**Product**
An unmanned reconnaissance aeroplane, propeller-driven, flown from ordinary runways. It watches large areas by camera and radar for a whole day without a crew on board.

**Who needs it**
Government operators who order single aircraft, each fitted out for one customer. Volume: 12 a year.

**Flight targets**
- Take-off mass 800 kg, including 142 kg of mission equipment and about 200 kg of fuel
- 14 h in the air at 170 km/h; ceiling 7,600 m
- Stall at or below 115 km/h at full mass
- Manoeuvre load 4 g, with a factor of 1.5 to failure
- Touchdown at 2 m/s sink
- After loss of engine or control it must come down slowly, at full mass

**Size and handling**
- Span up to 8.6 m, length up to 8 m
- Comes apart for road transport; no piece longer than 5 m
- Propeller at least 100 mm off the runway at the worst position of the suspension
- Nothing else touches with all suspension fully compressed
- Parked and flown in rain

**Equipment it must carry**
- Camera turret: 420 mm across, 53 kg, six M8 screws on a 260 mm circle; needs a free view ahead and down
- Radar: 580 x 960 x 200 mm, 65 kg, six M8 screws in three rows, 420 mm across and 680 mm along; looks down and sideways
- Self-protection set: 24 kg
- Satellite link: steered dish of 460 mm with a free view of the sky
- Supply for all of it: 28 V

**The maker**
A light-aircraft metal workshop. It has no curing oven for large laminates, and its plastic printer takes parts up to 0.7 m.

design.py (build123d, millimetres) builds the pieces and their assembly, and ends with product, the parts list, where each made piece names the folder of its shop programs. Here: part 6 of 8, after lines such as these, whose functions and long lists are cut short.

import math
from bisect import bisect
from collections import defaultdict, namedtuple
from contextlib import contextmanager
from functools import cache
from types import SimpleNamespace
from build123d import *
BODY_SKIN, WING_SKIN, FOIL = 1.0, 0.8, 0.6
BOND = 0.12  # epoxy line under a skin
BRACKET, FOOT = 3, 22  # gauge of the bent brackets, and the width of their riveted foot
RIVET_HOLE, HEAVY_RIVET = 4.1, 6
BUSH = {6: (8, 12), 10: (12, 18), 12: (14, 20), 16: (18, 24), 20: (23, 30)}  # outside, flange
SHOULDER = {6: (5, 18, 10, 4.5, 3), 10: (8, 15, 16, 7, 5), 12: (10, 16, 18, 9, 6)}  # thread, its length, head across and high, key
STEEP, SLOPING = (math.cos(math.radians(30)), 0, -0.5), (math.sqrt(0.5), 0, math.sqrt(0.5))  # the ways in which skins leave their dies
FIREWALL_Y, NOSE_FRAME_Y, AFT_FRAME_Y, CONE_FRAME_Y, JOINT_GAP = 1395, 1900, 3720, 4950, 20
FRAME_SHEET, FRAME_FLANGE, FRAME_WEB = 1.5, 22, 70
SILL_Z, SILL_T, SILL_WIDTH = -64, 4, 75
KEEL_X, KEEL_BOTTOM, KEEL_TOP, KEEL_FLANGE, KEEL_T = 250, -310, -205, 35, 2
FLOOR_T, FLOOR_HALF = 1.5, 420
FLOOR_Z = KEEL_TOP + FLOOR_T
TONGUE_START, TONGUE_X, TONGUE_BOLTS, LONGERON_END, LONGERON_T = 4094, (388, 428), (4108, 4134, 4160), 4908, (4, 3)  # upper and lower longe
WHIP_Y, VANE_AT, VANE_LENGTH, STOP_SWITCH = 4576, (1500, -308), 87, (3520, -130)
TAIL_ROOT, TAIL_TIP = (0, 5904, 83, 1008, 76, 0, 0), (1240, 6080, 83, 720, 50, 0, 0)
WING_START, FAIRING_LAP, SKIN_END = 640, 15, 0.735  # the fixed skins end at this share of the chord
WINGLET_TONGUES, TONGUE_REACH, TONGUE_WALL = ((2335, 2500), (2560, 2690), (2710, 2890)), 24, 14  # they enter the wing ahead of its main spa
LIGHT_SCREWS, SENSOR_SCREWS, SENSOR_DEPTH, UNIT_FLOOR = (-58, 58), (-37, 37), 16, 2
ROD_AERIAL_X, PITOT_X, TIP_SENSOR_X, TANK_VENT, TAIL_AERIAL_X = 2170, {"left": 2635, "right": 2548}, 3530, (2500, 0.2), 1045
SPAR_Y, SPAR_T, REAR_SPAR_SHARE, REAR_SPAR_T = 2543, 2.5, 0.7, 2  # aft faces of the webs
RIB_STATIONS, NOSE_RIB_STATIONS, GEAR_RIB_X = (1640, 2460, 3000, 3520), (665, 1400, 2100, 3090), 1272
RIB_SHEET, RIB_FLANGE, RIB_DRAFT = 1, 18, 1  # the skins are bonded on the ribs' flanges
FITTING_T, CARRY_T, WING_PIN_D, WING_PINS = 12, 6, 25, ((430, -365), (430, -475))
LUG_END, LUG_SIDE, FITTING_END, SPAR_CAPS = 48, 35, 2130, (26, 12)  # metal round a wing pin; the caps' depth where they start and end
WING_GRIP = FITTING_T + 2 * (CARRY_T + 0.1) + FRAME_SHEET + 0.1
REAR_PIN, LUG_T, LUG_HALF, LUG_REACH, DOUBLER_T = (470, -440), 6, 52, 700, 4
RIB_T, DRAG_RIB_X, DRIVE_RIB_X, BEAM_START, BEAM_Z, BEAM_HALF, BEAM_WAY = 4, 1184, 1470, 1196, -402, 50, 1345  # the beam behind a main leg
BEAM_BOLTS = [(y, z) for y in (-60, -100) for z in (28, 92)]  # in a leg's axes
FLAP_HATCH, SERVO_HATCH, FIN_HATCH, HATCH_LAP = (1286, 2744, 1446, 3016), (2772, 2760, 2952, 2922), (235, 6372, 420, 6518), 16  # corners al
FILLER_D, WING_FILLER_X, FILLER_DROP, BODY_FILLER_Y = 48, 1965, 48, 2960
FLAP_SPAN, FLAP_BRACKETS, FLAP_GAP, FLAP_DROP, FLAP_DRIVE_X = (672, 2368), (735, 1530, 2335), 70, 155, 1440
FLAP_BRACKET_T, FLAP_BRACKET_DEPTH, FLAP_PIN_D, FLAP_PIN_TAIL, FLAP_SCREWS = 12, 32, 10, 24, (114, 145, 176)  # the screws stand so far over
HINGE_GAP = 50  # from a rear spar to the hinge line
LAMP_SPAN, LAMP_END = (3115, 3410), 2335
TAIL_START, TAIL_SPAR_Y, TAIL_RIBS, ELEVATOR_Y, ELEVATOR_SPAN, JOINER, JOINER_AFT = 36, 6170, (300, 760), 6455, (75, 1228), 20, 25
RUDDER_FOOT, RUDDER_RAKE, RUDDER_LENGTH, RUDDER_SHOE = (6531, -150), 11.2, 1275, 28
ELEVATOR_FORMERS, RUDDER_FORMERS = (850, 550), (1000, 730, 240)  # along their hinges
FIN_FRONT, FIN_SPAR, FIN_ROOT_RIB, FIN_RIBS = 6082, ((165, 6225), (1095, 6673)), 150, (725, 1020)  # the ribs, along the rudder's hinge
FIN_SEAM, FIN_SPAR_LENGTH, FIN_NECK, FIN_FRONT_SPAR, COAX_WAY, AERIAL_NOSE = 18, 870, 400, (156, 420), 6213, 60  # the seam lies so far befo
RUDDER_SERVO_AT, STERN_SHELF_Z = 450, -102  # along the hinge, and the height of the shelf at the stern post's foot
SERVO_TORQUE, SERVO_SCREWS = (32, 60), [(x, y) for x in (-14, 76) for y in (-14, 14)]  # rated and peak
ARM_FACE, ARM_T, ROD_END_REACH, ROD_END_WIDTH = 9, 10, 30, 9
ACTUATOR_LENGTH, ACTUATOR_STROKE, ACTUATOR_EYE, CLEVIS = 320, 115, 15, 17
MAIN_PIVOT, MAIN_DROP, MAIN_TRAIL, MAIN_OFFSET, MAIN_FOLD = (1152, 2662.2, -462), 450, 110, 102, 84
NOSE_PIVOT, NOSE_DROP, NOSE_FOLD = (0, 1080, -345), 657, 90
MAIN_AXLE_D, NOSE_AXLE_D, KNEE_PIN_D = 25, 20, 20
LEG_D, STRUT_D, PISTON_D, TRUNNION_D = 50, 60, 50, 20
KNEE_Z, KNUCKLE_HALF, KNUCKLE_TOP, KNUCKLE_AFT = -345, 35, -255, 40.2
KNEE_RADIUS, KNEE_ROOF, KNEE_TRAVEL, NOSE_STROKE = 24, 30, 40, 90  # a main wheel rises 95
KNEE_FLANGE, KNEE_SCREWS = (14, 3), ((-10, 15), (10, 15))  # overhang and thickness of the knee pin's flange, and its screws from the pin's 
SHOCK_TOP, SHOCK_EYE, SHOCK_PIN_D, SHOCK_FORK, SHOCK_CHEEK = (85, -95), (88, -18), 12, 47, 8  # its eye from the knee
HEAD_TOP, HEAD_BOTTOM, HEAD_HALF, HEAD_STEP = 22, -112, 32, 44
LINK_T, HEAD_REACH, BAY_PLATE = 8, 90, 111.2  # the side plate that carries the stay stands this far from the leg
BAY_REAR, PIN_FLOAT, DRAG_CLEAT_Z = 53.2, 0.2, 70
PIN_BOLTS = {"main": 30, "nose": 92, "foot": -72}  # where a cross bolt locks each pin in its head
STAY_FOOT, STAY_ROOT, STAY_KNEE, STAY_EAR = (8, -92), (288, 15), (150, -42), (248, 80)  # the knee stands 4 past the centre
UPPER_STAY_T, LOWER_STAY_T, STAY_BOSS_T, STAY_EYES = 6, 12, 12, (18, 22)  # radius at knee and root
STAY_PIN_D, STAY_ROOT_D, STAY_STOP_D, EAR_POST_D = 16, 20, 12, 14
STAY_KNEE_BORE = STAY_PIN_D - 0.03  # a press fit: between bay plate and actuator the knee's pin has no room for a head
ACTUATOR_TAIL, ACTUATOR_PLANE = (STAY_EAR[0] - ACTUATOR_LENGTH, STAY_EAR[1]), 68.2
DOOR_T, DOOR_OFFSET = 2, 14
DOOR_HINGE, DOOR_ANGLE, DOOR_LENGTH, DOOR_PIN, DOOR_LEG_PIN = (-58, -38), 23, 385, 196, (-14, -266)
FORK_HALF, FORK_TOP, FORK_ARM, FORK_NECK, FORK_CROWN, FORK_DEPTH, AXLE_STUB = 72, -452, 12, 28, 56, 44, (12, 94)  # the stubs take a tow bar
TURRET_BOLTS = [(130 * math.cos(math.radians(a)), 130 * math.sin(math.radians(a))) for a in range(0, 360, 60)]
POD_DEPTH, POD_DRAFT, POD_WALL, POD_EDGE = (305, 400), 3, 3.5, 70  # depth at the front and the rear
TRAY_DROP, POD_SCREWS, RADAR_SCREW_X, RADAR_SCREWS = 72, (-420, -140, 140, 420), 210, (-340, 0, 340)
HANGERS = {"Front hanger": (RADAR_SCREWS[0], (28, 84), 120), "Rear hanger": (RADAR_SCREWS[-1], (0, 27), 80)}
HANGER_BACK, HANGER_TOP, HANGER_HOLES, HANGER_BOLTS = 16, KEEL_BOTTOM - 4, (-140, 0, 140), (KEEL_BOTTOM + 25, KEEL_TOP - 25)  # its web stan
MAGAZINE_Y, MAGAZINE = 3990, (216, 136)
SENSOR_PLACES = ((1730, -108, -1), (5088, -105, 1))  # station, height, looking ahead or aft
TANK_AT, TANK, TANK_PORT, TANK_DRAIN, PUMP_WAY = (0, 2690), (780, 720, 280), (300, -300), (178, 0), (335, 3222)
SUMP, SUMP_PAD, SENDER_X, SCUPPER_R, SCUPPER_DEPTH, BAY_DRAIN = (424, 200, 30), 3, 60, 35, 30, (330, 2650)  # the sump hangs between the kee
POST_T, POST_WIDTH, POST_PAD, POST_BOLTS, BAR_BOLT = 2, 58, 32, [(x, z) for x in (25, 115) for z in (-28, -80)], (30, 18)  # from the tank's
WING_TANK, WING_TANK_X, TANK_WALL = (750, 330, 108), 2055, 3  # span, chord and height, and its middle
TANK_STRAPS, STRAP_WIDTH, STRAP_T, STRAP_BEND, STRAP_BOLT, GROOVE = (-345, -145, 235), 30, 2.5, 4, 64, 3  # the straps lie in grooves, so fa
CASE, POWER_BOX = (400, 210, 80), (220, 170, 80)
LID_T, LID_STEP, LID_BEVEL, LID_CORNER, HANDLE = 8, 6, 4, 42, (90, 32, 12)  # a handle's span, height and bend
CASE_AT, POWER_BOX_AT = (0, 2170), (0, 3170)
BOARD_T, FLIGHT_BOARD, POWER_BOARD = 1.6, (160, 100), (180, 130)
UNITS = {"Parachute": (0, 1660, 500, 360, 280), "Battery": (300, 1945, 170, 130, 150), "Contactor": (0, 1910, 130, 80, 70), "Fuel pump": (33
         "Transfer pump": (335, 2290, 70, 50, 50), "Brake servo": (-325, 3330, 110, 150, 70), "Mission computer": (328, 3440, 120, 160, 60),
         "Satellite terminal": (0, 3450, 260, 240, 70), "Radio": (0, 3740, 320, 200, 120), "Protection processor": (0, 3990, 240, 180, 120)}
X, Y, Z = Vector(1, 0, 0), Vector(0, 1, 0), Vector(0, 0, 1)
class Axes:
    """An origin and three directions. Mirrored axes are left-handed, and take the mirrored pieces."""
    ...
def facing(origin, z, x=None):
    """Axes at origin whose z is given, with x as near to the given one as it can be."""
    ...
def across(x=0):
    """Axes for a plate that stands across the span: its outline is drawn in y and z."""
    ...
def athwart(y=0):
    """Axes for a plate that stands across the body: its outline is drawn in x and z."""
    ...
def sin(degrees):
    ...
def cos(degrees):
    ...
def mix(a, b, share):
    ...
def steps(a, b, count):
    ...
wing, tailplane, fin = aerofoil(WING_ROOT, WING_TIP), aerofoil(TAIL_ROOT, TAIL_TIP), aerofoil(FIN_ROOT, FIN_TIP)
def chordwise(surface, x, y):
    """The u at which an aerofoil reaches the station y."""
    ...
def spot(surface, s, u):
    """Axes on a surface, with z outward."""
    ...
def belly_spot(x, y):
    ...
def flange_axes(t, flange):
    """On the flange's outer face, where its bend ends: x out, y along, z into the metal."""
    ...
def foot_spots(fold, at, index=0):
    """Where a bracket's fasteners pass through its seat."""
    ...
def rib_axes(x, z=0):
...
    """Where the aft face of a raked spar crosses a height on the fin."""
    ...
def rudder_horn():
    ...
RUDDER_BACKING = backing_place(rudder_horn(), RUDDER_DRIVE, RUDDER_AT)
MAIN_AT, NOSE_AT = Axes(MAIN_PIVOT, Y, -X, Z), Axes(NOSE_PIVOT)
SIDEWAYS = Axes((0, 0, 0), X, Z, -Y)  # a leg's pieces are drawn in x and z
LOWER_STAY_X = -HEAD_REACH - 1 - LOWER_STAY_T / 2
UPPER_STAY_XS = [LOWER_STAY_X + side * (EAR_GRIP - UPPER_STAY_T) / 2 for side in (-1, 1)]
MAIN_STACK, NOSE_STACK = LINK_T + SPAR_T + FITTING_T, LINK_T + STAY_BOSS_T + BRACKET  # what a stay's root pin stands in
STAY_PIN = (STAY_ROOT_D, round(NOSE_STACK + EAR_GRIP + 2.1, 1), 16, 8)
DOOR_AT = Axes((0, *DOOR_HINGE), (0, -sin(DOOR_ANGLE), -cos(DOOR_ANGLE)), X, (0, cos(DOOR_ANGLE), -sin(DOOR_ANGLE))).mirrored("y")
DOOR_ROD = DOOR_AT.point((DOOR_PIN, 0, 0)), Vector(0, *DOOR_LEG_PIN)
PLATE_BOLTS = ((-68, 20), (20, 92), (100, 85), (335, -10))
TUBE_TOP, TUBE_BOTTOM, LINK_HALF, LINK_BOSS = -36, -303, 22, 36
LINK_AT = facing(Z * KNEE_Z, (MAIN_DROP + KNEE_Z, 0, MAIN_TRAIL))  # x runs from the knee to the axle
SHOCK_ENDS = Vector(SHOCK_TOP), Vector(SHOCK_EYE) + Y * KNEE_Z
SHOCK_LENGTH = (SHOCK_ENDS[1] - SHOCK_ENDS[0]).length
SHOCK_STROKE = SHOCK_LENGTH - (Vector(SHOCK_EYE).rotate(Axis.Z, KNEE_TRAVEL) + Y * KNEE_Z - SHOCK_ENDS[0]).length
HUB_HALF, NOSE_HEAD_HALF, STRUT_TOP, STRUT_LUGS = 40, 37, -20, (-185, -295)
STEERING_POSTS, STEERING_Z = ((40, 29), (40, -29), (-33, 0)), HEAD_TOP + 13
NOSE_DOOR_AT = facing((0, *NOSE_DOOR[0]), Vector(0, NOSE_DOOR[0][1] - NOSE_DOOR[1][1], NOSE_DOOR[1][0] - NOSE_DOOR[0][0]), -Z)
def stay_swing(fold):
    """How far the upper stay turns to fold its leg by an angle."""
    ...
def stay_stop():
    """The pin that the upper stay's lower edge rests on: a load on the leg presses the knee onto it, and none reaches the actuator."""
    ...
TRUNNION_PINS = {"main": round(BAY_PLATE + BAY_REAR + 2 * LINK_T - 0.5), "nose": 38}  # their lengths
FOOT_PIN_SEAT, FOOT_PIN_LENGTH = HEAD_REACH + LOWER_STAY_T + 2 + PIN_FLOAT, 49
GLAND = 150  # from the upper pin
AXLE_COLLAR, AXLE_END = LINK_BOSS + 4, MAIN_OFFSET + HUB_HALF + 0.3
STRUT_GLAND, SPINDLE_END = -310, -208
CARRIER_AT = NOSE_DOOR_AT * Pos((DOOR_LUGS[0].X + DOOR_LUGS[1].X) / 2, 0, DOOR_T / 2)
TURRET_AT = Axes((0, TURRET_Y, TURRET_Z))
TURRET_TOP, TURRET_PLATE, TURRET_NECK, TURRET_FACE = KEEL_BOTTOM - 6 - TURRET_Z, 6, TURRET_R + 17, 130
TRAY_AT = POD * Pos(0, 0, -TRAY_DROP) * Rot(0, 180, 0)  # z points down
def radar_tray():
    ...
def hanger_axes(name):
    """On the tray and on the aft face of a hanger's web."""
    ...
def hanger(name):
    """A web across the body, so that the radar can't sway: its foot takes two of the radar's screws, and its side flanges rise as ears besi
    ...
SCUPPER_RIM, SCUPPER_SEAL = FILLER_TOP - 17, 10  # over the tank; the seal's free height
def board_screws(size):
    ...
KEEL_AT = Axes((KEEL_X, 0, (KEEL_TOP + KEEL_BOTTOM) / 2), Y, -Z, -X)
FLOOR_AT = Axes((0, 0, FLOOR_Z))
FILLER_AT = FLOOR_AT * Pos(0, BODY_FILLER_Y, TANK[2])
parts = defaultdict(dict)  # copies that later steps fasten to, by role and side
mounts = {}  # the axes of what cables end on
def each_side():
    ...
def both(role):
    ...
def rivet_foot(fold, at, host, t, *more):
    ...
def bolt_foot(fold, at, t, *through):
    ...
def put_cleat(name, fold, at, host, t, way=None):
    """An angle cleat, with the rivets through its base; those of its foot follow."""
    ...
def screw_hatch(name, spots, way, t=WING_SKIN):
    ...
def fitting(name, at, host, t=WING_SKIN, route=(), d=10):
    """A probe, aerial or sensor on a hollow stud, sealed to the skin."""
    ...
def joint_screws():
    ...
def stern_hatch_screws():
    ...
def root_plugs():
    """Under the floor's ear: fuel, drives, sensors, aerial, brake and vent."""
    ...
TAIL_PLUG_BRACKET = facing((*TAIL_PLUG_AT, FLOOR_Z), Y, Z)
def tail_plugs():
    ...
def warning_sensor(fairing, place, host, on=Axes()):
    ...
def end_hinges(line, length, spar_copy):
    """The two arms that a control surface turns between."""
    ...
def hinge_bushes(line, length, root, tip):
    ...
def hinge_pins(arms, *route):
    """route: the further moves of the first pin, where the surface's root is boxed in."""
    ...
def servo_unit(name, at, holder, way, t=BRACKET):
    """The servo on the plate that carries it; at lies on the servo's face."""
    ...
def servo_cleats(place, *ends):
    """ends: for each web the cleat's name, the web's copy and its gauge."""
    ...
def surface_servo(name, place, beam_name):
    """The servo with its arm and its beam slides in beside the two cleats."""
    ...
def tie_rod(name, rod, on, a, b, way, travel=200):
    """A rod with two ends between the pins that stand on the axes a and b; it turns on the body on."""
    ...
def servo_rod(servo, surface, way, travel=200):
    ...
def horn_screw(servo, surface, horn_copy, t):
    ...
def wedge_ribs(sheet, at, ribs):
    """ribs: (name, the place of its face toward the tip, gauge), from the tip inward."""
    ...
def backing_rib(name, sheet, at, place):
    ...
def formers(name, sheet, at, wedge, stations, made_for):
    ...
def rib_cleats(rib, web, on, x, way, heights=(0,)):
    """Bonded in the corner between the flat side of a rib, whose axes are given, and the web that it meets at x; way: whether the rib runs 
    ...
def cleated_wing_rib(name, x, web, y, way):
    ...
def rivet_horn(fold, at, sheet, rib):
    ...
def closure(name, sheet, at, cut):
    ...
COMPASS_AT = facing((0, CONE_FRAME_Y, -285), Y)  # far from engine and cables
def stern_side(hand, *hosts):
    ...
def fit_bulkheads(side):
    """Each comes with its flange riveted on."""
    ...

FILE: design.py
def build_tail_cone():
    ring = put("Tail ring")
    for hand in each_side():
        for at in joint_screws():
            at = behind(at, FRAME_SHEET)
            bore(ring, at, 16, JOINT_GAP + 1, JOINT_GAP - 3)
            parts["joint"][len(parts["joint"])] = put("Joint bush", at, Y, 40, glue=ring)
        parts["longerons"][hand] = [put(name, at, Y, 130) for name, at in (("Upper longeron", UPPER_LONGERON), ("Lower longeron", LOWER_LONGERON))]
    left = put("Lower cone", way=STEEP, travel=400, glue=[ring, *parts["longerons"]["left"]])
    put("Waist strap", way=Vector(-1, 0.3, 0), travel=60, glue=left)
    keel = put("Keel strap", way=Z, travel=60, glue=left)
    frames = [ring, put("Cone frame", way=[-Y * 12, Vector(-1, 0, 1) * 400], glue=left), put("Stern frame", way=[-Y * 10, Vector(-1, 0, 1) * 300], glue=left)]
    fitting("Compass", COMPASS_AT, frames[1], FRAME_SHEET - BOND)
    bulkheads, flanges = fit_bulkheads(stern_side("left", frames[2], keel))
    with working(SIDES["right"]):
        with aside("right lower cone", STEEP, 400):
            right = put("Lower cone", glue=[*frames, keel, *parts["longerons"]["right"]])
            put("Waist strap", way=-X, travel=60, glue=right)
        stern_side("right", frames[2], keel, *bulkheads, *flanges)
    at = belly_spot(34, WHIP_Y)
    fitting("Whip aerial", facing(at.origin, at.z, Y), left, BODY_SKIN)
    servo_cleats(ELEVATOR_BERTH, *(("Servo cleat", copy, BULKHEAD_T) for copy in bulkheads))
    servo = surface_servo("elevator servo", ELEVATOR_BERTH, "Elevator servo beam")
    servo_rod(servo, "elevator", servo.horn_eye.origin - servo.eye.origin, 300)
    ridge = put("Crown strap", way=Z, travel=80)
    for hand, lower in zip(each_side(), (left, right)):
        parts["upper cone"][hand] = put("Upper cone", way=X, travel=500, glue=[*frames, *flanges, ridge, f"Waist strap {hand}-1"])
        warning_sensor("Rear sensor fairing", SENSOR_PLACES[1], lower)
    put("Crown doubler", way=Z, travel=80, glue=both("upper cone"))
    return bulkheads, servo


def splice(name, y, bulkhead_copy, rivets):
    """Half a spar, on a bulkhead's arm."""
    copy = put(name, tail_web(y), X, 1300, glue=bulkhead_copy)
    for x in rivets:
        for dz in (-11, 11):
            rivet(facing((x, y + BULKHEAD_T, TAIL_ROOT[2] + dz), Y), BULKHEAD_T + 2, bulkhead_copy, copy)
    return copy


def build_tailplane(bulkheads, servo):
    z, arms, skins = TAIL_ROOT[2], {}, {}
    for hand in each_side():
        spars = [splice("Tailplane spar", TAIL_SPAR_Y, bulkheads[0], (18, 90, 170, 245))]
        ribs = [put(name, rib_axes(x, z), Y, glue=spars) for name, x in zip(("Inner tailplane rib", "Outer tailplane rib"), TAIL_RIBS)]
        spars.append(splice("Tailplane rear spar", TAIL_REAR_Y, bulkheads[1], (16, 52)))
        join(spars[1], "glue", *ribs)
        arms[hand] = end_hinges(ELEVATOR_AT, ELEVATOR.length, spars[1])
        noses = [put(name, rib_axes(x, z), -Y, glue=spars[0]) for name, x in zip(("Inner tailplane nose rib", "Outer tailplane nose rib"), TAIL_RIBS)]
        for x, rib, nose in zip(TAIL_RIBS, ribs, noses):
            for copy, web, y, way in ((nose, spars[0], TAIL_SPAR_Y - 2, -1), (rib, spars[0], TAIL_SPAR_Y, 1), (rib, spars[1], TAIL_REAR_Y - 2, -1)):
                rib_cleats(copy, web, rib_axes(x, z), y, way)
        ribs += [*noses, put("Tailplane strap", Axes(Z * z), -Y, 60)]
        lower = put("Lower tailplane skin", way=[Vector(130, 0, -0.5), -Z * 200], glue=spars + ribs)
        fitting("Rod aerial", spot(tailplane, TAIL_AERIAL_X, -chordwise(tailplane, TAIL_AERIAL_X, 6300)), lower)
        skins[hand] = [lower, put("Upper tailplane skin", way=Z, glue=spars + ribs)]
    with working(body="elevator"):
        with aside("elevator", Y, 500):
            joiner = put("Elevator joiner", Axes((0, ELEVATOR_Y + JOINER_AFT, z)))
            horn_copy = put("Elevator horn", Axes((ROD_FACE - ARM_T / 2, ELEVATOR_Y, z), Y, Z, X), X, 400, glue=joiner)
            for hand in each_side():
                with aside(f"{hand} elevator half", X, 320):
                    sheet = put("Elevator", ELEVATOR_AT)
                    tip, = wedge_ribs(sheet, ELEVATOR_AT, [("Elevator tip rib", ELEVATOR.length, 6)])
                    formers("Elevator former", sheet, ELEVATOR_AT, ELEVATOR, ELEVATOR_FORMERS, ELEVATOR_FORMERS[0])
                    inner, root = wedge_ribs(sheet, ELEVATOR_AT, [("Elevator inner rib", JOINER_REACH - ELEVATOR_SPAN[0] - 10, 4), ("Elevator root rib", 6, 6)])
                    hinge_bushes(ELEVATOR_AT, ELEVATOR.length, root, tip)
                    closure("Elevator closure", sheet, ELEVATOR_AT, ELEVATOR_CUT)
                    put("Elevator tip", ELEVATOR_AT, X, 60, glue=tip)
                join(joiner, "glue", inner, root)
    for hand in each_side():
        hinge_pins(arms[hand], X * -36, Z * 200)
        put("Tailplane tip", Axes(Z * z), X, 40, glue=skins[hand])
    hinge("elevator", "airframe", ELEVATOR_AT * across(), (-15, 25))
    horn_screw(servo, "elevator", horn_copy, ARM_T)


def root_fin(bulkheads):
    """The front spar on its bulkhead's neck, and the stern post between root rib and shelf."""
    under = facing((0, TAIL_REAR_Y, FIN_ROOT_RIB), -Z, -Y)
    with aside("fin root rib", Z):
        with working(FIN):
            root = put("Fin root rib", rib_axes(FIN_ROOT_RIB + RIB_T), glue=bulkheads)
        put_cleat("Fin cleat", fin_cleat(), under, root, RIB_T, -Z)
    rivet_foot(fin_cleat(), under, bulkheads[1], BULKHEAD_T)
    with working(FIN):
        front = put("Fin front spar", athwart(TAIL_SPAR_Y), X, 300, glue=bulkheads[0])
    for z, x in zip(steps(215, FIN_NECK - 18, 4), (20, 17, 14, 11)):
        for side in (-1, 1):
            bolt(facing((side * x, TAIL_SPAR_Y - 2, z), -Y), 6, BULKHEAD_T + 2, bulkheads[0], front)
    shelf = put("Stern shelf", Axes((0, 0, STERN_SHELF_Z)), Y, glue=bulkheads[1])
    top, step = FIN_ROOT_RIB + 4, STERN_SHELF_Z + RIB_T / 2
    for at, base, t, seat, hosts in ((facing((0, TAIL_SPAR_Y + BULKHEAD_T, top), Z, Y), root, 4, BULKHEAD_T + 2, [front, bulkheads[0]]),
                                     (facing((0, TAIL_REAR_Y + BULKHEAD_T, step - RIB_T), -Z, Y), shelf, RIB_T, BULKHEAD_T, [bulkheads[1]])):
        put_cleat("Fin cleat", fin_cleat(), at, base, t, at.x)
        if len(hosts) > 1:
            bolt_foot(fin_cleat(), at, seat, *hosts)
        else:
            rivet_foot(fin_cleat(), at, *hosts, seat)
    seats = [facing((0, web_station(STERN_WEB, z) - 2 / cos(RUDDER_RAKE), z), Z, -Y) for z in (top, step)]
    for at, base in zip(seats, (root, shelf)):
        put_cleat("Post cleat", fin_cleat(RUDDER_RAKE), at, base, RIB_T, Y)
    with working(FIN):
        post = put("Stern post", STERN_WEB, Y, glue=[root, shelf])
    for at in seats:
        rivet_foot(fin_cleat(RUDDER_RAKE), at, post, 2)
    return root, front, post


def build_fin(bulkheads):
    root, front, post = root_fin(bulkheads)
    with working(FIN):
        arms = end_hinges(RUDDER_AT, RUDDER.length, post)
        ribs = [put(name, RUDDER_AT * rib_axes(x), -RUDDER_AT.y, glue=post) for name, x in zip(("Lower fin rib", "Upper fin rib"), FIN_RIBS)]
        for rib, x in zip(ribs, FIN_RIBS):
            rib_cleats(rib, post, RUDDER_AT * rib_axes(x), -HINGE_GAP - 2, -1)
        frame = [root, post, *ribs, put("Fin spar", FIN_WEB, FIN_WEB.z, 20, glue=ribs)]
        servo_cleats(RUDDER_BERTH, ("Fin servo cleat", frame[-1], 2), ("Servo cleat", post, 2))
        nose_frame = [front, frame[-1], put("Fin strap", way=-Y, travel=60)]
    for side in SIDES.values():
        with working(side * FIN):
            put("Fin nose skin", way=-Z, glue=nose_frame)
    sideways, hatch_spots = [-Z * 28, Y * 70, X * 1400], aero_hatch_screws(fin, FIN_HATCH)
    with working(SIDES["right"] * FIN):
        skins = [put("Fin skin", way=sideways, glue=frame)]
    with working(FIN):
        servo = surface_servo("rudder servo", RUDDER_BERTH, "Rudder servo beam")
        with aside("left fin skin", sideways):
            skins.append(put("Fin skin", glue=frame))
            for at in hatch_spots:
                clinch(at, WING_SKIN + 0.02, skins[1])
        screw_hatch("Fin hatch", hatch_spots, -Z)
        with working(body="rudder"):
            with aside("rudder", RUDDER_AT.y, 600):
                sheet = put("Rudder", RUDDER_AT)
                top, = wedge_ribs(sheet, RUDDER_AT, [("Rudder top rib", RUDDER.length, 6)])
                formers("Rudder former", sheet, RUDDER_AT, RUDDER, RUDDER_FORMERS[:2], RUDDER_FORMERS[0])
                backing = backing_rib("Rudder horn rib", sheet, RUDDER_AT, RUDDER_BACKING)
                formers("Rudder former", sheet, RUDDER_AT, RUDDER, RUDDER_FORMERS[2:], RUDDER_FORMERS[0])
                foot_rib, = wedge_ribs(sheet, RUDDER_AT, [("Rudder foot rib", 6, 6)])
                hinge_bushes(RUDDER_AT, RUDDER.length, foot_rib, top)
                put("Rudder shoe", RUDDER_AT, -X, 160, glue=sheet)
                horn_copy = put("Rudder horn", RUDDER_DRIVE, Z, 120)
                rivet_horn(rudder_horn(), RUDDER_DRIVE, sheet, backing)
        hinge_pins(arms)
        cap = put("Fin cap", way=X, travel=80, glue=skins)
        put("Navigation aerial", BULLET, -Y, 40, glue=cap)
        put("Rudder cap", RUDDER_AT, X, 150, "rudder", glue=top)
        hinge("rudder", "airframe", RUDDER_AT * across(), (-25, 25))
        servo_rod(servo, "rudder", Z)
        horn_screw(servo, "rudder", horn_copy, BRACKET)
    for name, way in (("Rear dorsal fairing", Vector(0, -0.3, 1)), ("Middle dorsal fairing", Z), ("Front dorsal fairing", Z)):
        put(name, way=way, glue=both("upper cone"))
    for _ in each_side():
        screw_hatch("Stern hatch", stern_hatch_screws(), X, BODY_SKIN)


def build_tail():
    with aside("tail", Y, 400):
        bulkheads, servo = build_tail_cone()
        build_tailplane(bulkheads, servo)
        build_fin(bulkheads)
    bushes = iter(both("joint"))
    for _ in each_side():
        for at in joint_screws():
            screw(at, 8, FRAME_SHEET, next(bushes), parts["frame"]["ring"], bite=18, route=[Y * -60, Z * max(-130 - at.origin.Z, 10), X * -at.origin.X, Z * 900])
    for hand in each_side():
        upper, lower = parts["longerons"][hand]
        for y in TONGUE_BOLTS:
            bolt(Axes((sum(TONGUE_X) / 2, y, SILL_TOP + LONGERON_T[0])), 8, LONGERON_T[0] + SILL_T, upper, parts["sill"][hand], route=[X * -120, Y * -80])
            for z in (-22, 22):
                bolt(facing((KEEL_X + LONGERON_T[1], y, KEEL_AT.origin.Z + z), X), 8, LONGERON_T[1] + KEEL_T, lower, parts["keel"][hand], room=40, route=[Y * -80])


def actuator(name, at, way):
    """at lies on the tail's eye, with x toward the rod's."""
    case, mounts[name] = put("Actuator", at, way, 150, name), bench.axes * at
    rod = put("Actuator rod", at, body=name + " rod")
    hinge(name, "airframe", at)
    slide(name + " rod", name, at.point(X * (ACTUATOR_LENGTH - 28)), at.x, (0, ACTUATOR_STROKE))
    return case, rod


def pin_at(x, place, way=1):
    """Axes for a pin along a leg's pivot."""
    return facing((x, *place), X * way)

def fold_stay(leg, fold, stack, *hosts):
    """The links of a leg's stay, and the actuator that breaks them. hosts: the bay plate and what lies behind it, stack thick in all."""
    upper_name, lower_name, bay = leg + " upper stay", leg + " lower stay", hosts[0]
    front, face = UPPER_STAY_XS[0] - UPPER_STAY_T / 2, UPPER_STAY_XS[1] + UPPER_STAY_T / 2
    at = pin_at(-BAY_PLATE, stay_stop())
    bore(bay, at, STAY_STOP_D, 1, -LINK_T - 1)
    stop = dowel(at * Pos(0, 0, 8), STAY_STOP_D, 16, bay)
    with aside(leg + " stay", X, 60):
        with working(body=upper_name):
            uppers = [put("Upper stay", across(UPPER_STAY_XS[0]))]
            bush(pin_at(front, STAY_ROOT, -1), STAY_ROOT_D, UPPER_STAY_T, uppers[0])
        with working(body=lower_name), aside(lower_name, X, 40):
            lower = put("Lower stay", across(LOWER_STAY_X))
            for place in (STAY_KNEE, STAY_FOOT):
                for way in (-1, 1):
                    bush(pin_at(LOWER_STAY_X + way * LOWER_STAY_T / 2, place, way), STAY_PIN_D, LOWER_STAY_T // 2, lower)
        with working(body=upper_name):
            uppers.append(put("Upper stay", across(UPPER_STAY_XS[1]), X, 40))
            bush(pin_at(face, STAY_ROOT), STAY_ROOT_D, UPPER_STAY_T, uppers[1])
            for place, d in ((STAY_KNEE, STAY_KNEE_BORE), (STAY_EAR, EAR_POST_D)):
                bore(uppers[1], pin_at(face, place), d, 1, -UPPER_STAY_T - 1)
            dowel(pin_at(face - 0.2, STAY_KNEE), STAY_PIN_D, 26, *uppers)
            put("Ear post", pin_at(front, STAY_EAR), X, 40, press=uppers)
    at = pin_at(-BAY_PLATE - stack, STAY_ROOT, -1)
    for host in hosts:
        bore(host, at, STAY_ROOT_D, 1, -stack - 1)
    put("Stay pin", at, -X, 80)
    washer_and_nut(behind(at, STAY_PIN[1]), STAY_PIN[2])
    hinge(upper_name, "airframe", pin_at(UPPER_STAY_XS[0], STAY_ROOT, -1), (0, stay_swing(fold)))
    hinge(lower_name, upper_name, pin_at(LOWER_STAY_X, STAY_KNEE))
    hinge(leg, "airframe", across())
    loop(lower_name, leg, pin_at(LOWER_STAY_X, STAY_FOOT))
    stops.append({"joint": upper_name, "at": 0, "between": [uppers[0], stop]})
    post = put("Actuator post", pin_at(-BAY_PLATE, ACTUATOR_TAIL), X, 50)
    seat, under_post = (stack, hosts) if leg != "nose leg" else (LINK_T, [bay])
    screw(pin_at(-BAY_PLATE - seat, ACTUATOR_TAIL, -1), 10, seat, post, *under_post, bite=12)
    unit = actuator(leg + " actuator", across(-ACTUATOR_PLANE) * Pos(*ACTUATOR_TAIL), [X * 32, Z * 150])
    for place, body in ((ACTUATOR_TAIL, "airframe"), (STAY_EAR, upper_name)):
        with working(body=body):
            nut(pin_at(POST_LENGTH + ACTUATOR_EYE + 1 - BAY_PLATE, place), 8)
    loop(leg + " actuator rod", upper_name, pin_at(-ACTUATOR_PLANE, STAY_EAR))
    drive(upper_name, *unit, 240, 380, 8, True)


def locked_pin(name, at, travel, head, half, x, **way_in):
    """A headed pin in a leg's head, and the bolt across both at x."""
    pin = put(name, at, at.z, travel)
    bolt(facing((x, half, at.origin.Z), Y), 6, 2 * half, head, pin, **way_in)


def stay_foot(head, half):
    locked_pin("Stay foot pin", pin_at(-FOOT_PIN_SEAT, STAY_FOOT, -1), 55, head, half, PIN_BOLTS["foot"])


def bushed_eye(place, d, t, host):
    """Two bushes in a lug that is as wide as the trailing link."""
    for side in (-1, 1):
        bush(SIDEWAYS * facing((*tuple(place)[:2], side * LINK_HALF), Z * side), d, t, host)
    bore(host, SIDEWAYS * Pos(place), BUSH[d][0], LINK_HALF, -LINK_HALF)


def hang_main_leg(hand, spar_copy, root_fitting):
    leg = f"{hand} leg"
    with aside(f"{hand} bay plate", X, 80):
        bay = put("Main bay plate", across(-BAY_PLATE - LINK_T / 2))
        bush(pin_at(-BAY_PLATE, (0, 0)), TRUNNION_D, LINK_T, bay)
    for place in PLATE_BOLTS:
        bolt(pin_at(-BAY_PLATE, place), 8, MAIN_STACK, bay, spar_copy, root_fitting)
    fold_stay(leg, MAIN_FOLD, MAIN_STACK, bay, spar_copy, root_fitting)
    with working(body=leg):
        with aside(leg, [Z * -14, Y * -60, Z * -200]):
            head = put("Main head")
            bushed_eye(SHOCK_ENDS[0], SHOCK_PIN_D, 14, head)
            tube = put("Leg tube", way=-Z, travel=90, glue=head)
            bolt(facing((0, -HEAD_HALF, -75), -Y), 8, 2 * HEAD_HALF, head, tube)
        locked_pin("Main trunnion pin", pin_at(BAY_REAR + LINK_T + PIN_FLOAT, (0, 0)), TRUNNION_PINS["main"] + 5, head, HEAD_HALF, PIN_BOLTS["main"], room=12, route=[Z * -300])
        stay_foot(head, HEAD_HALF)
    return tube, bay


def rear_bearing(hand, beam):
    """The bracket on the gear beam, and the drag rib behind it."""
    with working(MAIN_AT):
        with aside(f"{hand} bearing bracket", X, 80):
            rear = put("Bearing bracket", across(BAY_REAR + LINK_T / 2))
            bush(pin_at(BAY_REAR, (0, 0), -1), TRUNNION_D, LINK_T, rear)
        for place in BEAM_BOLTS:
            bolt(pin_at(BAY_REAR + LINK_T, place), 8, 2 * LINK_T, rear, beam)
    rib = put("Drag rib", rib_axes(DRAG_RIB_X + RIB_T / 2), Y, glue=rear)
    at = facing((DRAG_RIB_X - RIB_T / 2, BEAM_Y + LINK_T, MAIN_PIVOT[2] + DRAG_CLEAT_Z), -X, Y)
    put_cleat("Fin cleat", fin_cleat(), at, rib, RIB_T)
    rivet_foot(fin_cleat(), at, rear, LINK_T)
    return rear, rib


def shock_strut(hand, leg, arm):
    """Springs and damps the trailing link; its piston's two stops end the link's travel."""
    name, (top, bottom) = f"{hand} shock", SHOCK_ENDS
    at = SIDEWAYS * facing(top, Z, bottom - top)
    cylinder = put("Shock cylinder", at, X, 100, name)
    rod = put("Shock rod", at, body=name + " rod")
    for fork, body, x in ((cylinder, name, 0), (rod, name + " rod", SHOCK_LENGTH)):
        pin = at * Pos(x, 0, -SHOCK_FORK / 2)
        bore(fork, pin, SHOCK_PIN_D, SHOCK_FORK + SHOCK_CHEEK + 1, 1)
        with working(body=body):
            shoulder_screw(pin, SHOCK_PIN_D, SHOCK_FORK + SHOCK_CHEEK, fork, SHOCK_CHEEK, False)
    hinge(name, leg, at)
    slide(name + " rod", name, at.point(X * GLAND), -at.x, (0, round(SHOCK_STROKE, 2)))
    loop(name + " rod", arm, at * Pos(SHOCK_LENGTH, 0))
    stops.extend({"joint": arm, "at": end, "between": [rod, cylinder]} for end in (-KNEE_TRAVEL, 0))


def wheel(name, rim, tyre_name, at, on, way, travel):
    put(rim, at, way, travel, name)
    parts["tyre"][name] = put(tyre_name, at, body=name)
    hinge(name, on, at)


def finish_main_leg(hand, tube, bay, rear):
    leg, arm, door = f"{hand} leg", f"{hand} trailing link", f"{hand} door"
    knee, axle = facing((0, KNUCKLE_HALF, KNEE_Z), Y), facing((MAIN_TRAIL, 0, -MAIN_DROP), Y)
    with working(body=leg):
        knuckle = put("Knuckle", way=-Z, travel=80, glue=tube)
        bolt(facing((0, -KNUCKLE_HALF, -282), -Y), 8, 2 * KNUCKLE_HALF, knuckle, tube)
    with working(body=arm), aside(arm, -Z, 200):
        link = put("Trailing link", LINK_AT)
        bushed_eye(Y * KNEE_Z, KNEE_PIN_D, 20, link)
        bushed_eye(SHOCK_ENDS[1], SHOCK_PIN_D, 14, link)
    with working(body=leg):
        bore(knuckle, knee, KNEE_PIN_D, 1, -2 * KNUCKLE_HALF - 1)
        at, cheek = facing((0, -KNUCKLE_HALF, KNEE_Z), -Y), KNUCKLE_HALF - LINK_HALF - 1.2
        pin = put("Knee pin", at, at.z, 2 * KNUCKLE_HALF + 10)
        for place in KNEE_SCREWS:
            bore(knuckle, at * Pos(*place), 5, 0, -cheek, cheek)
            panel_screw(at * Pos(*place, KNEE_FLANGE[1]), KNEE_FLANGE[1], pin)
    hinge(arm, leg, knee * Pos(0, 0, -KNUCKLE_HALF), (-KNEE_TRAVEL, 0), holds_by="load")
    with working(body=arm):
        at = facing(axle.point(Z * LINK_BOSS), Y, LINK_AT.x.cross(Y))
        calliper, mounts[f"{hand} calliper"] = put("Calliper", at, Y, 40), bench.axes * at
        put("Main axle", axle, Y, 80)
        washer_and_nut(behind(axle, 5), 16)
        screw(at * Pos(0, -34, 4), 6, 4, link, calliper)
    with working(body=door), aside(door, DOOR_AT.x, 150):
        leaf = put("Main door", DOOR_AT * Pos(0, (BAY_PLATE - BAY_REAR) / 2, -DOOR_OFFSET))
        for x, way in ((1 - BAY_PLATE, -1), (BAY_REAR - 1, 1)):
            bush(pin_at(x, DOOR_HINGE, way), 6, BRACKET, leaf)
    for x, way, host in ((-BAY_PLATE, 1, bay), (BAY_REAR, -1, rear)):
        shoulder_screw(pin_at(x, DOOR_HINGE, way), 6, 5, host, LINK_T, False)
    hinge(door, "airframe", pin_at(0, DOOR_HINGE))
    on_leg, on_door = pin_at(KNUCKLE_AFT, DOOR_LEG_PIN), pin_at(KNUCKLE_AFT + 10, tuple(DOOR_ROD[0])[1:], -1)
    tie_rod(door + " rod", "Door rod", leg, on_leg, on_door, Y)
    with working(body=leg):
        shoulder_screw(on_leg, 6, 10, knuckle, SHOULDER[6][1], False)
    with working(body=door):
        shoulder_screw(on_door, 6, 10, leaf, DOOR_T)
    loop(door + " rod", door, on_door)
    shock_strut(hand, leg, arm)
    wheel(f"{hand} wheel", "Main wheel", "Main tyre", axle * Pos(0, 0, MAIN_OFFSET), arm, Y, 200)
    with working(body=arm):
        washer_and_nut(axle * Pos(0, 0, AXLE_END), 16)


def fork_pin(at, near, far):
    """A shoulder screw whose shoulder passes both cheeks of a fork; at lies in the fork's middle."""
    half = CLEVIS / 2 + BRACKET
    for cheek, side in ((near, -1), (far, 1)):
        bore(cheek, at, 10, side * (CLEVIS / 2 - 1), side * (half + 1))
    shoulder_screw(behind(at, -half), 10, round(2 * half), None, 0)


def flap_actuator(hand, beam):
    cheeks = []
    for name, side in (("Inner clevis bracket", -1), ("Outer clevis bracket", 1)):
        cheeks.append(put(name, clevis_axes(side), Y, 60))
        rivet_foot(clevis_bracket(side), clevis_axes(side), beam, LINK_T)
    unit = actuator(f"{hand} flap actuator", FLAP_TAIL, FLAP_TAIL.x)
    fork_pin(FLAP_TAIL, *cheeks)
    return unit


def hang_flap(hand, brackets, unit):
    name = f"{hand} flap"
    with working(body=name), aside(name, FLAP_LINE.y, 450):
        sheet = put("Flap", FLAP_AT)
        wedge_ribs(sheet, FLAP_AT, [("Flap tip rib", flap_rib_x(3), 2)])
        backings = {k: backing_rib(f"{rib} flap hinge rib", sheet, FLAP_AT, flap_backing(k)) for k, rib in ((2, "Outer"), (1, "Middle"))}
        seats = [(flap_rib_x(k) - 1, FLAP.chord(flap_rib_x(k)) - FLAP.chord(flap_rib_x(2)), 0) for k in (2, 1)]  # each lies as far from the trailing edge
        ribs = [put("Flap middle rib", facing(FLAP_AT.point(seat), FLAP_WAY, FLAP_AT.y), -FLAP_AT.x, 820, glue=sheet) for seat in seats]
        backings[0] = backing_rib("Inner flap hinge rib", sheet, FLAP_AT, flap_backing(0))
        wedge_ribs(sheet, FLAP_AT, [("Flap root rib", flap_rib_x(0), 2)])
        horns = [put("Flap horn blade", FLAP_PIN * Pos(0, 0, side * (CLEVIS + BRACKET) / 2), -FLAP_PIN.x, 130, glue=rib) for side, rib in zip((-1, 1), ribs[::-1])]
        for k in range(len(FLAP_BRACKETS)):
            at = flap_arm_axes(k)
            arm = put("Flap arm", at, -Z, 150)
            bush(behind(at, 0), FLAP_PIN_D, BRACKET, arm)
            rivet_horn(flap_arm(), at, sheet, backings[k])
    for x, bracket_copy in zip(FLAP_BRACKETS, brackets):
        shoulder_screw(behind(FLAP_PIVOT * across(x - FLAP_SPAN[0]), 0), FLAP_PIN_D, 5, bracket_copy, FLAP_BRACKET_T, tail=FLAP_PIN_TAIL)
    hinge(name, "airframe", FLAP_PIVOT * facing((0, 0, 0), -X), (0, 40))
    with working(body=name):
        fork_pin(FLAP_PIN, *horns)
    loop(name + " actuator rod", name, FLAP_PIN)
    drive(name, *unit, 500, 620, 5, True)


def hang_aileron(hand, servo, arms):
    name = f"{hand} aileron"
    with working(body=name):
        with aside(name, AILERON_LINE.y, 450):
            sheet = put("Aileron", AILERON_AT)
            tip, = wedge_ribs(sheet, AILERON_AT, [("Aileron tip rib", AILERON.length, 6)])
            backings = [backing_rib(rib, sheet, AILERON_AT, place) for rib, place in (("Aileron lock rib", LOCK_BACKING), ("Aileron horn rib", HORN_BACKING))]
            root, = wedge_ribs(sheet, AILERON_AT, [("Aileron root rib", 6, 6)])
            hinge_bushes(AILERON_LINE, AILERON.length, root, tip)
            for at, backing in zip((LOCK_AT, AILERON_DRIVE), backings):
                horn_copy = put("Aileron horn", at, -Z, 120)
                rivet_horn(aileron_horn(), at, sheet, backing)
    hinge_pins(arms)
    hinge(name, "airframe", AILERON_LINE * across(), (-15, 20))
    servo_rod(servo, name, -Z)
    horn_screw(servo, name, horn_copy, BRACKET)


def under_wing(x, share):
    at = spot(wing, x, -math.sqrt(share))
    return facing(at.origin, at.z, Y)


def gear_frame(spar_copy, root_fitting):
    """The two ribs and the beam behind a main leg, cleated to each other and to the main spar."""
    cleat_fold, faces = rib_cleat(), [x + RIB_T / 2 for x in (GEAR_RIB_X, DRIVE_RIB_X)]
    ribs = [put("Gear rib", rib_axes(faces[0]), Y, glue=spar_copy)]
    beam = put("Gear beam", athwart(BEAM_Y - LINK_T / 2), X, 120)
    ribs.append(put("Drive rib", rib_axes(faces[1]), Y, glue=spar_copy))
    for rib, x in zip(ribs, faces):
        at = facing((x, SPAR_Y, spar_middle(x)), X, Y)
        put_cleat("Rib cleat", cleat_fold, at, rib, RIB_T)
        rivet_foot(cleat_fold, at, spar_copy, SPAR_T + FITTING_T, root_fitting)
    for at in (facing((faces[0], BEAM_Y - LINK_T, BEAM_Z), X, -Y), facing((faces[0], BEAM_Y, BEAM_Z), X, Y)):
        put_cleat("Rib cleat", cleat_fold, at, ribs[0], RIB_T)
    bolt_foot(cleat_fold, at, LINK_T + BRACKET, beam)
    at = facing((faces[1] - RIB_T, BEAM_Y - LINK_T, BEAM_Z), -X, -Y)
    put_cleat("Rib cleat", cleat_fold, at, ribs[1], RIB_T)
    rivet_foot(cleat_fold, at, beam, LINK_T)
    return ribs, beam


def close_gear_frame(hand, ribs):
    """The rear spar with its lug, cleated to the gear, drive and drag ribs."""
    with aside(f"{hand} rear spar", Y):
        spar_copy = put("Rear spar", REAR_WEB, glue=ribs[1])
        lug = parts["lug"][hand] = put("Rear lug", LUG_AT, -Y, 80, glue=[spar_copy, ribs[0], ribs[2]])
        for x in (30, 60, 200, 350, 500):
            for side in (-1, 1):
                y = mix(side * LUG_HALF, lug_edge(LUG_REACH, side)[1], x / LUG_REACH) - side * 14
                bolt(LUG_AT * Pos(x, y, LUG_T), 6, LUG_T + REAR_SPAR_T, lug, spar_copy)
    for rib, x, doubler in zip(ribs, (x + RIB_T / 2 for x in (GEAR_RIB_X, DRIVE_RIB_X, DRAG_RIB_X)), ([lug], [], [lug])):
        y, fold = rear_web_y(x), rib_cleat(REAR_LEAN)
        at = facing((x, y - len(doubler) * LUG_T / REAR_WAY.X, halfway(wing, x, y).Z), X, -Y)
        put_cleat("Rear rib cleat", fold, at, rib, RIB_T)
        rivet_foot(fold, at, spar_copy, REAR_SPAR_T + len(doubler) * LUG_T, *doubler)
    return spar_copy, lug


def flap_bracket(x, spar_copy, lug):
    """The inner one has the rear lug for its doubler."""
    at = FLAP_PIVOT * across(x - FLAP_SPAN[0] + FLAP_BRACKET_T / 2)
    face = at * facing((-FLAP_GAP - REAR_SPAR_T, 0, 0), -X, Z)
    doubler = lug if x < WING_START + LUG_REACH else put("Flap doubler", face * Pos(0, FLAP_SCREWS[1], LUG_T / 2), face.z, 40, glue=spar_copy)
    copy = put("Flap bracket", at, Y, 120)
    for y in FLAP_SCREWS:
        screw(face * Pos(0, y, LUG_T), 6, LUG_T + REAR_SPAR_T, copy, spar_copy, doubler, bite=15, route=[face.z * 30, Z * 300])
    return copy


def screwed_unit(name, at, places, host, travel):
    """A lamp or sensor, screwed through the floor of its case into inserts in a print."""
    seats = [at * Pos(x, 0, UNIT_FLOOR) for x in places]
    for seat in seats:
        insert(seat, UNIT_FLOOR, host)
    unit = put(name, at, at.z, travel)
    for seat in seats:
        panel_screw(seat, UNIT_FLOOR, unit, route=[at.z * 20])


def fit_winglet(hand, skins):
    """Its three prints are tenoned and bonded into one; that slides into the wing's tip, and twelve screws hold it."""
    grip = WING_SKIN + 0.35
    with aside(f"{hand} winglet", WINGLET_WAY, 200):
        nose = put("Winglet nose")
        heel = put("Winglet heel", way=Y, travel=100, glue=nose)
        blade = put("Winglet blade", way=winglet_way().z, travel=100, glue=heel)
        for index, host in enumerate((nose, nose, heel)):
            for _, at in tongue_screws(index):
                insert(at, grip, host)
        screwed_unit("Position light", NAV_LIGHT, LIGHT_SCREWS, blade, 30)
    for index in range(len(WINGLET_TONGUES)):
        for side, at in tongue_screws(index):
            panel_screw(at, grip, skins[side])


def strap_wing_tank(hand, spar_copy, root_fitting):
    """The tank comes down between its ribs with its three straps round it."""
    seats = [WING_TANK_AT * Pos(x, 0) for x in TANK_STRAPS]
    with aside(f"{hand} wing tank", WING_TANK_AT.z):
        tank = put("Wing tank", WING_TANK_AT)
        tank_fitting(wing_tank_port(), tank)
        tank_fitting(wing_sender_place(), tank, "Level sender", 25)
        bore(tank, facing(WING_FILLER_AT.origin, WING_TANK_AT.z), FILLER_D, -10, -FILLER_DROP)
        straps = [put("Tank strap", at, Y, WING_TANK[1] + 20) for at in seats]
    for at, copy in zip(seats, straps):
        doubled = [root_fitting] * (at.origin.X < FITTING_END)
        for z in (-STRAP_BOLT, STRAP_BOLT):
            bolt(at * facing((0, STRAP_T - WING_TANK[1] / 2, z), Y), 6, STRAP_T + SPAR_T + FITTING_T * len(doubled), copy, spar_copy, *doubled)
    return tank


def build_wing(hand):
    main_spar = put("Main spar", athwart(SPAR_Y))
    root_fitting = put("Root fitting", athwart(FITTING_Y), -Y, 100, glue=main_spar)
    for x, z in ((700, 70), (700, -70), (790, 66), (790, -66)):
        bolt(facing((x, SPAR_Y, spar_middle(x) + z), Y), 8, SPAR_T + FITTING_T, main_spar, root_fitting)
    heavy_ribs, beam = gear_frame(main_spar, root_fitting)
    noses = [cleated_wing_rib(f"{name} nose rib", x, root_fitting if x < FITTING_END else main_spar, nose_web_y(x), -1) for name, x in zip(("Root", "Inner", "Middle", "Outer"), NOSE_RIB_STATIONS)]
    flap_unit = flap_actuator(hand, beam)
    bearing, drag = rear_bearing(hand, beam)
    rear_spar, lug = close_gear_frame(hand, [*heavy_ribs, drag])
    ribs = [cleated_wing_rib(f"{name} rib", x, main_spar, SPAR_Y, 1) for name, x in zip(("Inner", "Middle", "Outer", "Tip"), RIB_STATIONS)]
    brackets = [flap_bracket(x, rear_spar, lug) for x in FLAP_BRACKETS]
    tank = strap_wing_tank(hand, main_spar, root_fitting)
    arms = end_hinges(AILERON_LINE, AILERON.length, rear_spar)
    servo_cleats(AILERON_BERTH, ("Wing servo cleat", main_spar, SPAR_T), ("Servo cleat", rear_spar, REAR_SPAR_T))
    servo = surface_servo(f"{hand} aileron servo", AILERON_BERTH, "Aileron servo beam")
    with working(MAIN_AT):
        leg = hang_main_leg(hand, main_spar, root_fitting)
    at = across(NOSE_RIB_STATIONS[3]) * Pos(LAMP_END - 25, halfway(wing, 3260, LAMP_END - 25).Z)
    if hand == "left":
        mounts["landing light"] = Axes(at.origin)
        lamp = put("Landing light", mounts["landing light"], X, 60)
        for y in (-13, 13):
            screw(behind(at * Pos(y, 0), RIB_SHEET), 4, RIB_SHEET, lamp, noses[3])
    frame = [main_spar, rear_spar, *heavy_ribs, drag, *noses, *ribs, put("Wing strap", way=-Y)]
    frame += [put(name, way=-Y) for name in ("Lamp lens", "Tip strap") if hand == "left"]
    hatches = {"Flap hatch": aero_hatch_screws(wing, FLAP_HATCH), "Servo hatch": aero_hatch_screws(wing, SERVO_HATCH)}
    with aside(f"{hand} lower wing skin", -AILERON_LINE.z, 500):
        lower = put("Lower wing skin", glue=frame)
        for at in sum(hatches.values(), []):
            clinch(at, WING_SKIN + 0.02, lower)
    for name, x, share in (("Rod aerial", ROD_AERIAL_X, 0.25), ("Pitot probe", PITOT_X[hand], 0.06), ("Tip sensor", TIP_SENSOR_X, 0.06), *([("Tank vent", *TANK_VENT)] if hand == "left" else [])):
        fitting(name, under_wing(x, share), lower)
    with working(MAIN_AT):
        finish_main_leg(hand, *leg, bearing)
    hang_aileron(hand, servo, arms)
    hang_flap(hand, brackets, flap_unit)
    upper = put("Upper wing skin", way=Vector(0, -0.1, 1), travel=400, glue=frame)
    bore(upper, WING_FILLER_AT, FILLER_D + 1.5, 2, -3)
    put("Wing filler", WING_FILLER_AT, WING_TANK_AT.z, 70, press=tank, glue=upper)
    for name, spots in hatches.items():
        screw_hatch(name, spots, -Z)
    fit_winglet(hand, {1: upper, -1: lower})
    put("Stub rib", across(WING_START + 10), -X, 300, glue=rear_spar)
    put("Lower fairing", way=Vector(0, -0.2, -1), glue=[lower])
    put("Upper fairing", way=Vector(0, -0.2, 1), glue=[upper])
    parts["fitting"][hand] = root_fitting


def wing_tank_port():
    """At the tank's low end, in line with a hole in the inner rib."""
    return WING_TANK_AT * facing((-WING_TANK[0] / 2, 0, 16), -X)


def wing_sender_place():
    return WING_TANK_AT * facing((-WING_TANK[0] / 2, 0, -20), -X)


def tank_fitting(at, tank, name="Tank fitting", travel=20):
    bore(tank, at, 16, 1, -8)
    put(name, at, at.z, travel, press=tank)


def fit_wings():
    for hand in each_side():
        with aside(f"{hand} wing", X, 500):
            build_wing(hand)
        for x, z in WING_PINS:
            at = athwart(SPAR_FRAME_Y - FRAME_SHEET) * Pos(x, z)
            bore(parts["frame"]["spar"], at, WING_PIN_D + 0.5, 1, -3)
            put("Wing pin", at, -Y, 60)
            washer_and_nut(behind(at, WING_GRIP), 16)
        bolt(athwart(REAR_FRAME_Y - FRAME_SHEET - DOUBLER_T) * Pos(*REAR_PIN), 10, DOUBLER_T + FRAME_SHEET + LUG_T + 0.1, parts["doubler"][hand], parts["frame"]["rear"], parts["lug"][hand], route=[X * -70, Z * 600])

def fit_nose_gear():
    leg, steer, spring = "nose leg", "nose steering", "nose strut"
    with working(NOSE_AT):
        fold_stay(leg, NOSE_FOLD, NOSE_STACK, *(parts[role]["right"] for role in ("well", "boss", "well cleat")))
        with working(body=leg):
            with aside(leg, -Y, 300):
                head = put("Nose head")
                cylinder = put("Strut cylinder", way=-Z, travel=160)
                put("Strut spindle", body=steer)
                piston = put("Strut piston", body=spring)
                for a in range(45, 360, 90):
                    screw(Axes((22 * cos(a), 22 * sin(a), HEAD_TOP)), 6, HEAD_TOP - STRUT_TOP, cylinder, head)
                for x, y in STEERING_POSTS:
                    put("Steering post", Axes((x, y, HEAD_TOP)), Z, 20)
                with aside("steering servo", Z, 60):
                    holder = put("Steering plate", Axes((0, 0, STEERING_Z + BRACKET / 2)))
                    unit = servo_unit(steer, Axes((0, 0, STEERING_Z + BRACKET)) * Rot(180, 0, 0), holder, Z)
                for x, y in STEERING_POSTS:
                    screw(Axes((x, y, STEERING_Z + BRACKET)), 5, STEERING_Z + BRACKET - HEAD_TOP, head, holder)
            for way in (-1, 1):
                locked_pin("Nose trunnion pin", pin_at(way * (BAY_PLATE + LINK_T + PIN_FLOAT), (0, 0), way), 45, head, NOSE_HEAD_HALF, way * PIN_BOLTS["nose"])
            stay_foot(head, NOSE_HEAD_HALF)
        hinge(steer, leg, Axes(Z * (SPINDLE_END + 40)), (-25, 25))
        slide(spring, steer, Z * STRUT_GLAND, Z, (0, NOSE_STROKE), holds_by="load")
        stops.extend({"joint": spring, "at": end, "between": [piston, cylinder]} for end in (0, NOSE_STROKE))
        drive(steer, *unit, *SERVO_TORQUE, 30)
        axle = across() * Pos(0, -NOSE_DROP)
        with working(body=spring):
            fork = put("Nose fork", facing(Z * FORK_TOP, X, -Z), -Z, 80)
            for x, y in ((-12, -12), (-12, 12), (12, -12), (12, 12)):
                screw(facing((x, y, FORK_TOP - FORK_CROWN), -Z), 8, FORK_CROWN, piston, fork)
            wheel("nose wheel", "Nose wheel", "Nose tyre", axle, spring, -Y, 300)
            bore(fork, axle, NOSE_AXLE_D, FORK_HALF + 1, -FORK_HALF - 1)
            shaft = put("Nose axle", axle, X, 200)
            for way in (-1, 1):
                bolt(facing((way * (FORK_HALF - FORK_ARM / 2), -FORK_DEPTH / 2, -NOSE_DROP), -Y), 6, FORK_DEPTH, fork, shaft)
        with working(body=leg):
            with aside("nose door", -Y, 200):
                door, carriers = put("Nose door", NOSE_DOOR_AT), {}
                for hand in each_side():
                    carriers[hand] = put("Door carrier", CARRIER_AT, Y, 100, glue=door)
                    for x in (-52, 52):
                        rivet(behind(CARRIER_AT * Pos(x, -22), DOOR_T), DOOR_T + BRACKET, door, carriers[hand], d=HEAVY_RIVET)
            for hand in each_side():
                for z in STRUT_LUGS:
                    screw(pin_at(40 + BRACKET, (0, z)), 4, BRACKET, cylinder, carriers[hand])


def fit_turret():
    with working(TURRET_AT):
        base = put("Turret base", way=-Z, travel=400)
        yoke = put("Turret yoke", body="turret pan")
        ball = put("Turret ball", body="turret tilt")
        put("Turret windows", body="turret tilt")
        for x, y in TURRET_BOLTS:
            screw(Axes((x, y, TURRET_TOP + TURRET_PLATE)), 8, TURRET_PLATE, base, parts["frame"]["turret"], route=[Z * 150])
        hinge("turret pan", "airframe", Axes(Z * TURRET_NECK))
        hinge("turret tilt", "turret pan", across(), (-20, 100))
        drive("turret pan", base, yoke, 10, 25, 60)
        drive("turret tilt", yoke, ball, 8, 20, 60)


def pod_screws():
    return [TRAY_AT * flange_axes(2, flange) * facing((16, y + POD_SCREWS[-1] + 40, -0.05), -Z) for flange in radar_tray().flanges for y in POD_SCREWS]


def fit_radar():
    with aside("radar", -POD.z, 500):
        shelf = put("Radar tray", TRAY_AT)
        for at in pod_screws():
            clinch(at, 2.05, shelf)
        radar = put("Radar", TRAY_AT * Pos(0, 0, 2), -POD.z, 250)
        hangers = {row: put(name, hanger_axes(name), POD.z, 60) for name, (row, _, _) in HANGERS.items()}
        for y in RADAR_SCREWS:
            feet = [hangers[y]] if y in hangers else []
            for x in (-RADAR_SCREW_X, RADAR_SCREW_X):
                screw(behind(TRAY_AT * Pos(x, y), BRACKET * len(feet)), 8, 2 + BRACKET * len(feet), radar, shelf, *feet)
    for hand in each_side():
        for name, (row, edges, _) in HANGERS.items():
            ear = (hanger_axes(name) * flange_axes(BRACKET, hanger(name).flanges[1])).point((sum(edges) / 2, 0))
            for z in HANGER_BOLTS:
                bolt(facing((ear.X, ear.Y, z), X), 6, BRACKET + KEEL_T, hangers[row], parts["keel"][hand], room=40)


def unit_places():
    """Each closed unit on the floor, with the screws through its feet."""
    for name, (x, y, w, d, _) in UNITS.items():
        for side in (1, -1) if name in ("Battery", "Fuel pump", "Transfer pump") else (1,):
            at = FLOOR_AT * Pos(side * x, y)
            yield name, at, [at * Pos(s * (w / 2 + 9), t * (d / 2 - 15), 3) for s in (-1, 1) for t in (-1, 1)]


def box_screws(place, size):
    return [FLOOR_AT * Pos(place[0] + s * (size[0] / 2 - 14), place[1] + t * (size[1] / 2 - 14), 2) for s in (-1, 1) for t in (-1, 1)]


def post_axes(end):
    """In the corner between a keel's web, the floor and the tank's front or rear face, with x away from the tank."""
    return Axes((KEEL_X, TANK_AT[1] + end * (TANK[1] / 2 + 0.1), FLOOR_Z), Y * end, Z, X)


def boxed_board(name, size, at, box):
    on = at * Pos(0, 0, 2)
    for x, y in board_screws(size):
        bore(box, on * Pos(x, y), 5.4, 1, -3)
        put("Standoff", on * Pos(x, y), Z, 15, press=box)
    put(name, on * Pos(0, 0, 8), Z, 100)
    for x, y in board_screws(size):
        cap_screw(on * Pos(x, y, 8 + BOARD_T), 3, 6)


def case_sockets():
    """A row of five on the left end; two on the right for the navigation aerial and the parachute."""
    return [FLOOR_AT * Pos(*CASE_AT) * facing((s * CASE[0] / 2, y, 36), X * s) for s, ys in ((1, steps(-70, 70, 5)), (-1, (35, -35))) for y in ys]


def power_sockets():
    return [FLOOR_AT * Pos(*POWER_BOX_AT) * facing((s * POWER_BOX[0] / 2, y, z), X * s) for s in (1, -1) for z in (26, 58) for y in steps(-54, 54, 4)]


def fit_electronics():
    at, (_, d, h) = FLOOR_AT * Pos(*CASE_AT), CASE
    with aside("avionics", Z):
        case = put("Avionics case", at)
        for x, y in ((-110, -1), (110, -1), (-110, 1), (110, 1)):
            on = at * facing((x, y * d / 2, 34), Y * y, X)
            handle = put("Case handle", on, on.z, 50)
            for end in (-1, 1):
                screw(behind(on * Pos(end * HANDLE[0] / 2, 0), 2), 4, 2, handle, case)
        for on in case_sockets():
            fitting("Socket", on, case, 1.88)
        boxed_board("Flight board", FLIGHT_BOARD, at, case)
    for on in box_screws(CASE_AT, CASE):
        panel_screw(on, 2 + FLOOR_T, case)
    lid = put("Avionics lid", at * Pos(0, 0, h - LID_T), Z, 60)
    for x in (-180, 0, 180):
        for y in (-1, 1):
            screw(at * facing((x, y * d / 2, h - LID_T - 6), Y * y), 4, 2.1, lid, case, bite=5)
    at, (_, d, h) = FLOOR_AT * Pos(*POWER_BOX_AT), POWER_BOX
    lid_screws = [at * facing((x, y * (d / 2 + 0.05), h - 14), Y * y) for x in (-70, 70) for y in (-1, 1)]
    with aside("power box", Z):
        box = put("Power box", at)
        for on in lid_screws:
            clinch(on, 2.05, box)
        for index, on in enumerate(power_sockets()):
            fitting("Feed terminal" if index % 8 == 4 else "Power socket", on, box, 2 - BOND, d=16)
    for on in box_screws(POWER_BOX_AT, POWER_BOX):
        panel_screw(on, 2 + FLOOR_T, box)
    boxed_board("Power board", POWER_BOARD, at, box)
    put("Power lid gasket", at, Z, 120, glue=box)
    lid = put("Power lid", at * Pos(0, 0, h + 5) * Rot(180, 0, 0), Z, 60)
    for on in lid_screws:
        panel_screw(on * Pos(0, 0, 2), 4.05, lid)


def fit_floor():
    angles = []
    for hand in each_side():
        angles += [put(name, way=[Vector(-90, 0, 45), Z * 500], glue=parts["rear side"][hand]) for name in ("Front floor angle", "Rear floor angle")]
        put("Sump pad", FLOOR_AT * Pos(SUMP[0] / 2 + SUMP_PAD, TANK_AT[1]), -X, 60, glue=parts["keel"][hand])
        for end in (-1, 1):
            post = parts["tank post"][hand, end] = put("Tank post", post_axes(end), Z, 300)
            for x, z in POST_BOLTS:
                bolt(post_axes(end) * Pos(x, z, POST_T), 6, POST_T + KEEL_T, post, parts["keel"][hand], room=20)
    with aside("floor", Z, 700):
        floor = parts["frame"]["floor"] = put("Floor", Axes((0, 0, FLOOR_Z - FLOOR_T / 2)), glue=[*both("keel"), *both("well"), *angles])
        for on in [*(on for _, _, feet in unit_places() for on in feet), *box_screws(CASE_AT, CASE), *box_screws(POWER_BOX_AT, POWER_BOX)]:
            clinch(Axes((on.origin.X, on.origin.Y, FLOOR_Z)), FLOOR_T, floor)
        for hand in each_side():
            for name, at in zip(("Hose coupling", "Power socket", "Socket", "Socket", "Hose coupling", *["Hose coupling"] * (hand == "left")), root_plugs()):
                fitting(name, at, floor, FLOOR_T - BOND, d=16 if name == "Power socket" else 10)
            holder = put("Plug bracket", TAIL_PLUG_BRACKET, Z, 40)
            for seat in foot_spots(plug_bracket(), TAIL_PLUG_BRACKET):
                bolt(seat * Pos(0, 0, 2), 6, 2 + FLOOR_T, floor)
            for at in tail_plugs()[:3 if hand == "left" else 2]:
                fitting("Socket", at, holder, 2 - BOND)


def fit_equipment():
    floor = parts["frame"]["floor"]
    fit_electronics()
    for name, at, feet in unit_places():
        unit = put(name, at, Z, 400)
        for on in feet:
            under_dish = name == "Satellite terminal" and on.origin.Y < at.origin.Y
            panel_screw(on, 3 + FLOOR_T, unit, route=[X * math.copysign(110, on.origin.X), Z * 600] * under_dish)
    at = FLOOR_AT * Pos(*TANK_AT)
    with aside("body tank", Z, 500):
        tank = put("Body tank", at)
        for s in (-1, 1):
            tank_fitting(at * facing((s * TANK_DRAIN[0], TANK_DRAIN[1], -SUMP[2]), -Z), tank)
            tank_fitting(at * Pos(s * TANK_PORT[0], TANK_PORT[1], TANK[2]), tank, "Float valve", 70)
        tank_fitting(at * Pos(0, 0, TANK[2]), tank)
        tank_fitting(at * facing((SENDER_X, 0, -SUMP[2]), -Z), tank, "Level sender", 25)
        bore(tank, FILLER_AT, FILLER_D, 1, -8)
        neck = put("Filler neck", FILLER_AT, Z, 20, press=tank)
        put("Scupper seal", FILLER_AT * Pos(0, 0, SCUPPER_RIM), Z, 30, glue=neck)
    for hand in each_side():
        bar = put("Tank bar", at * facing((KEEL_X - 20, 0, TANK[2]), Z, Y), Z, 60)
        for end in (-1, 1):
            bolt(post_axes(end) * Pos(BAR_BOLT[0], TANK[2] + BAR_BOLT[1], POST_T), 6, POST_T + 2, parts["tank post"][hand, end], bar)
    for _ in each_side():
        magazine = put("Flare magazine", MAGAZINE_AT, MAGAZINE_AT.z, 250)
        for x in (-70, 70):
            screw(MAGAZINE_AT * facing((x, -MAGAZINE[1] / 2 - FLOOR_T, -160), -Y), 6, FLOOR_T, magazine, floor)
    pod = put("Pod", POD, -POD.z, 500)
    for at in pod_screws():
        panel_screw(at * Pos(0, 0, POD_WALL), POD_WALL + 2.05, pod)
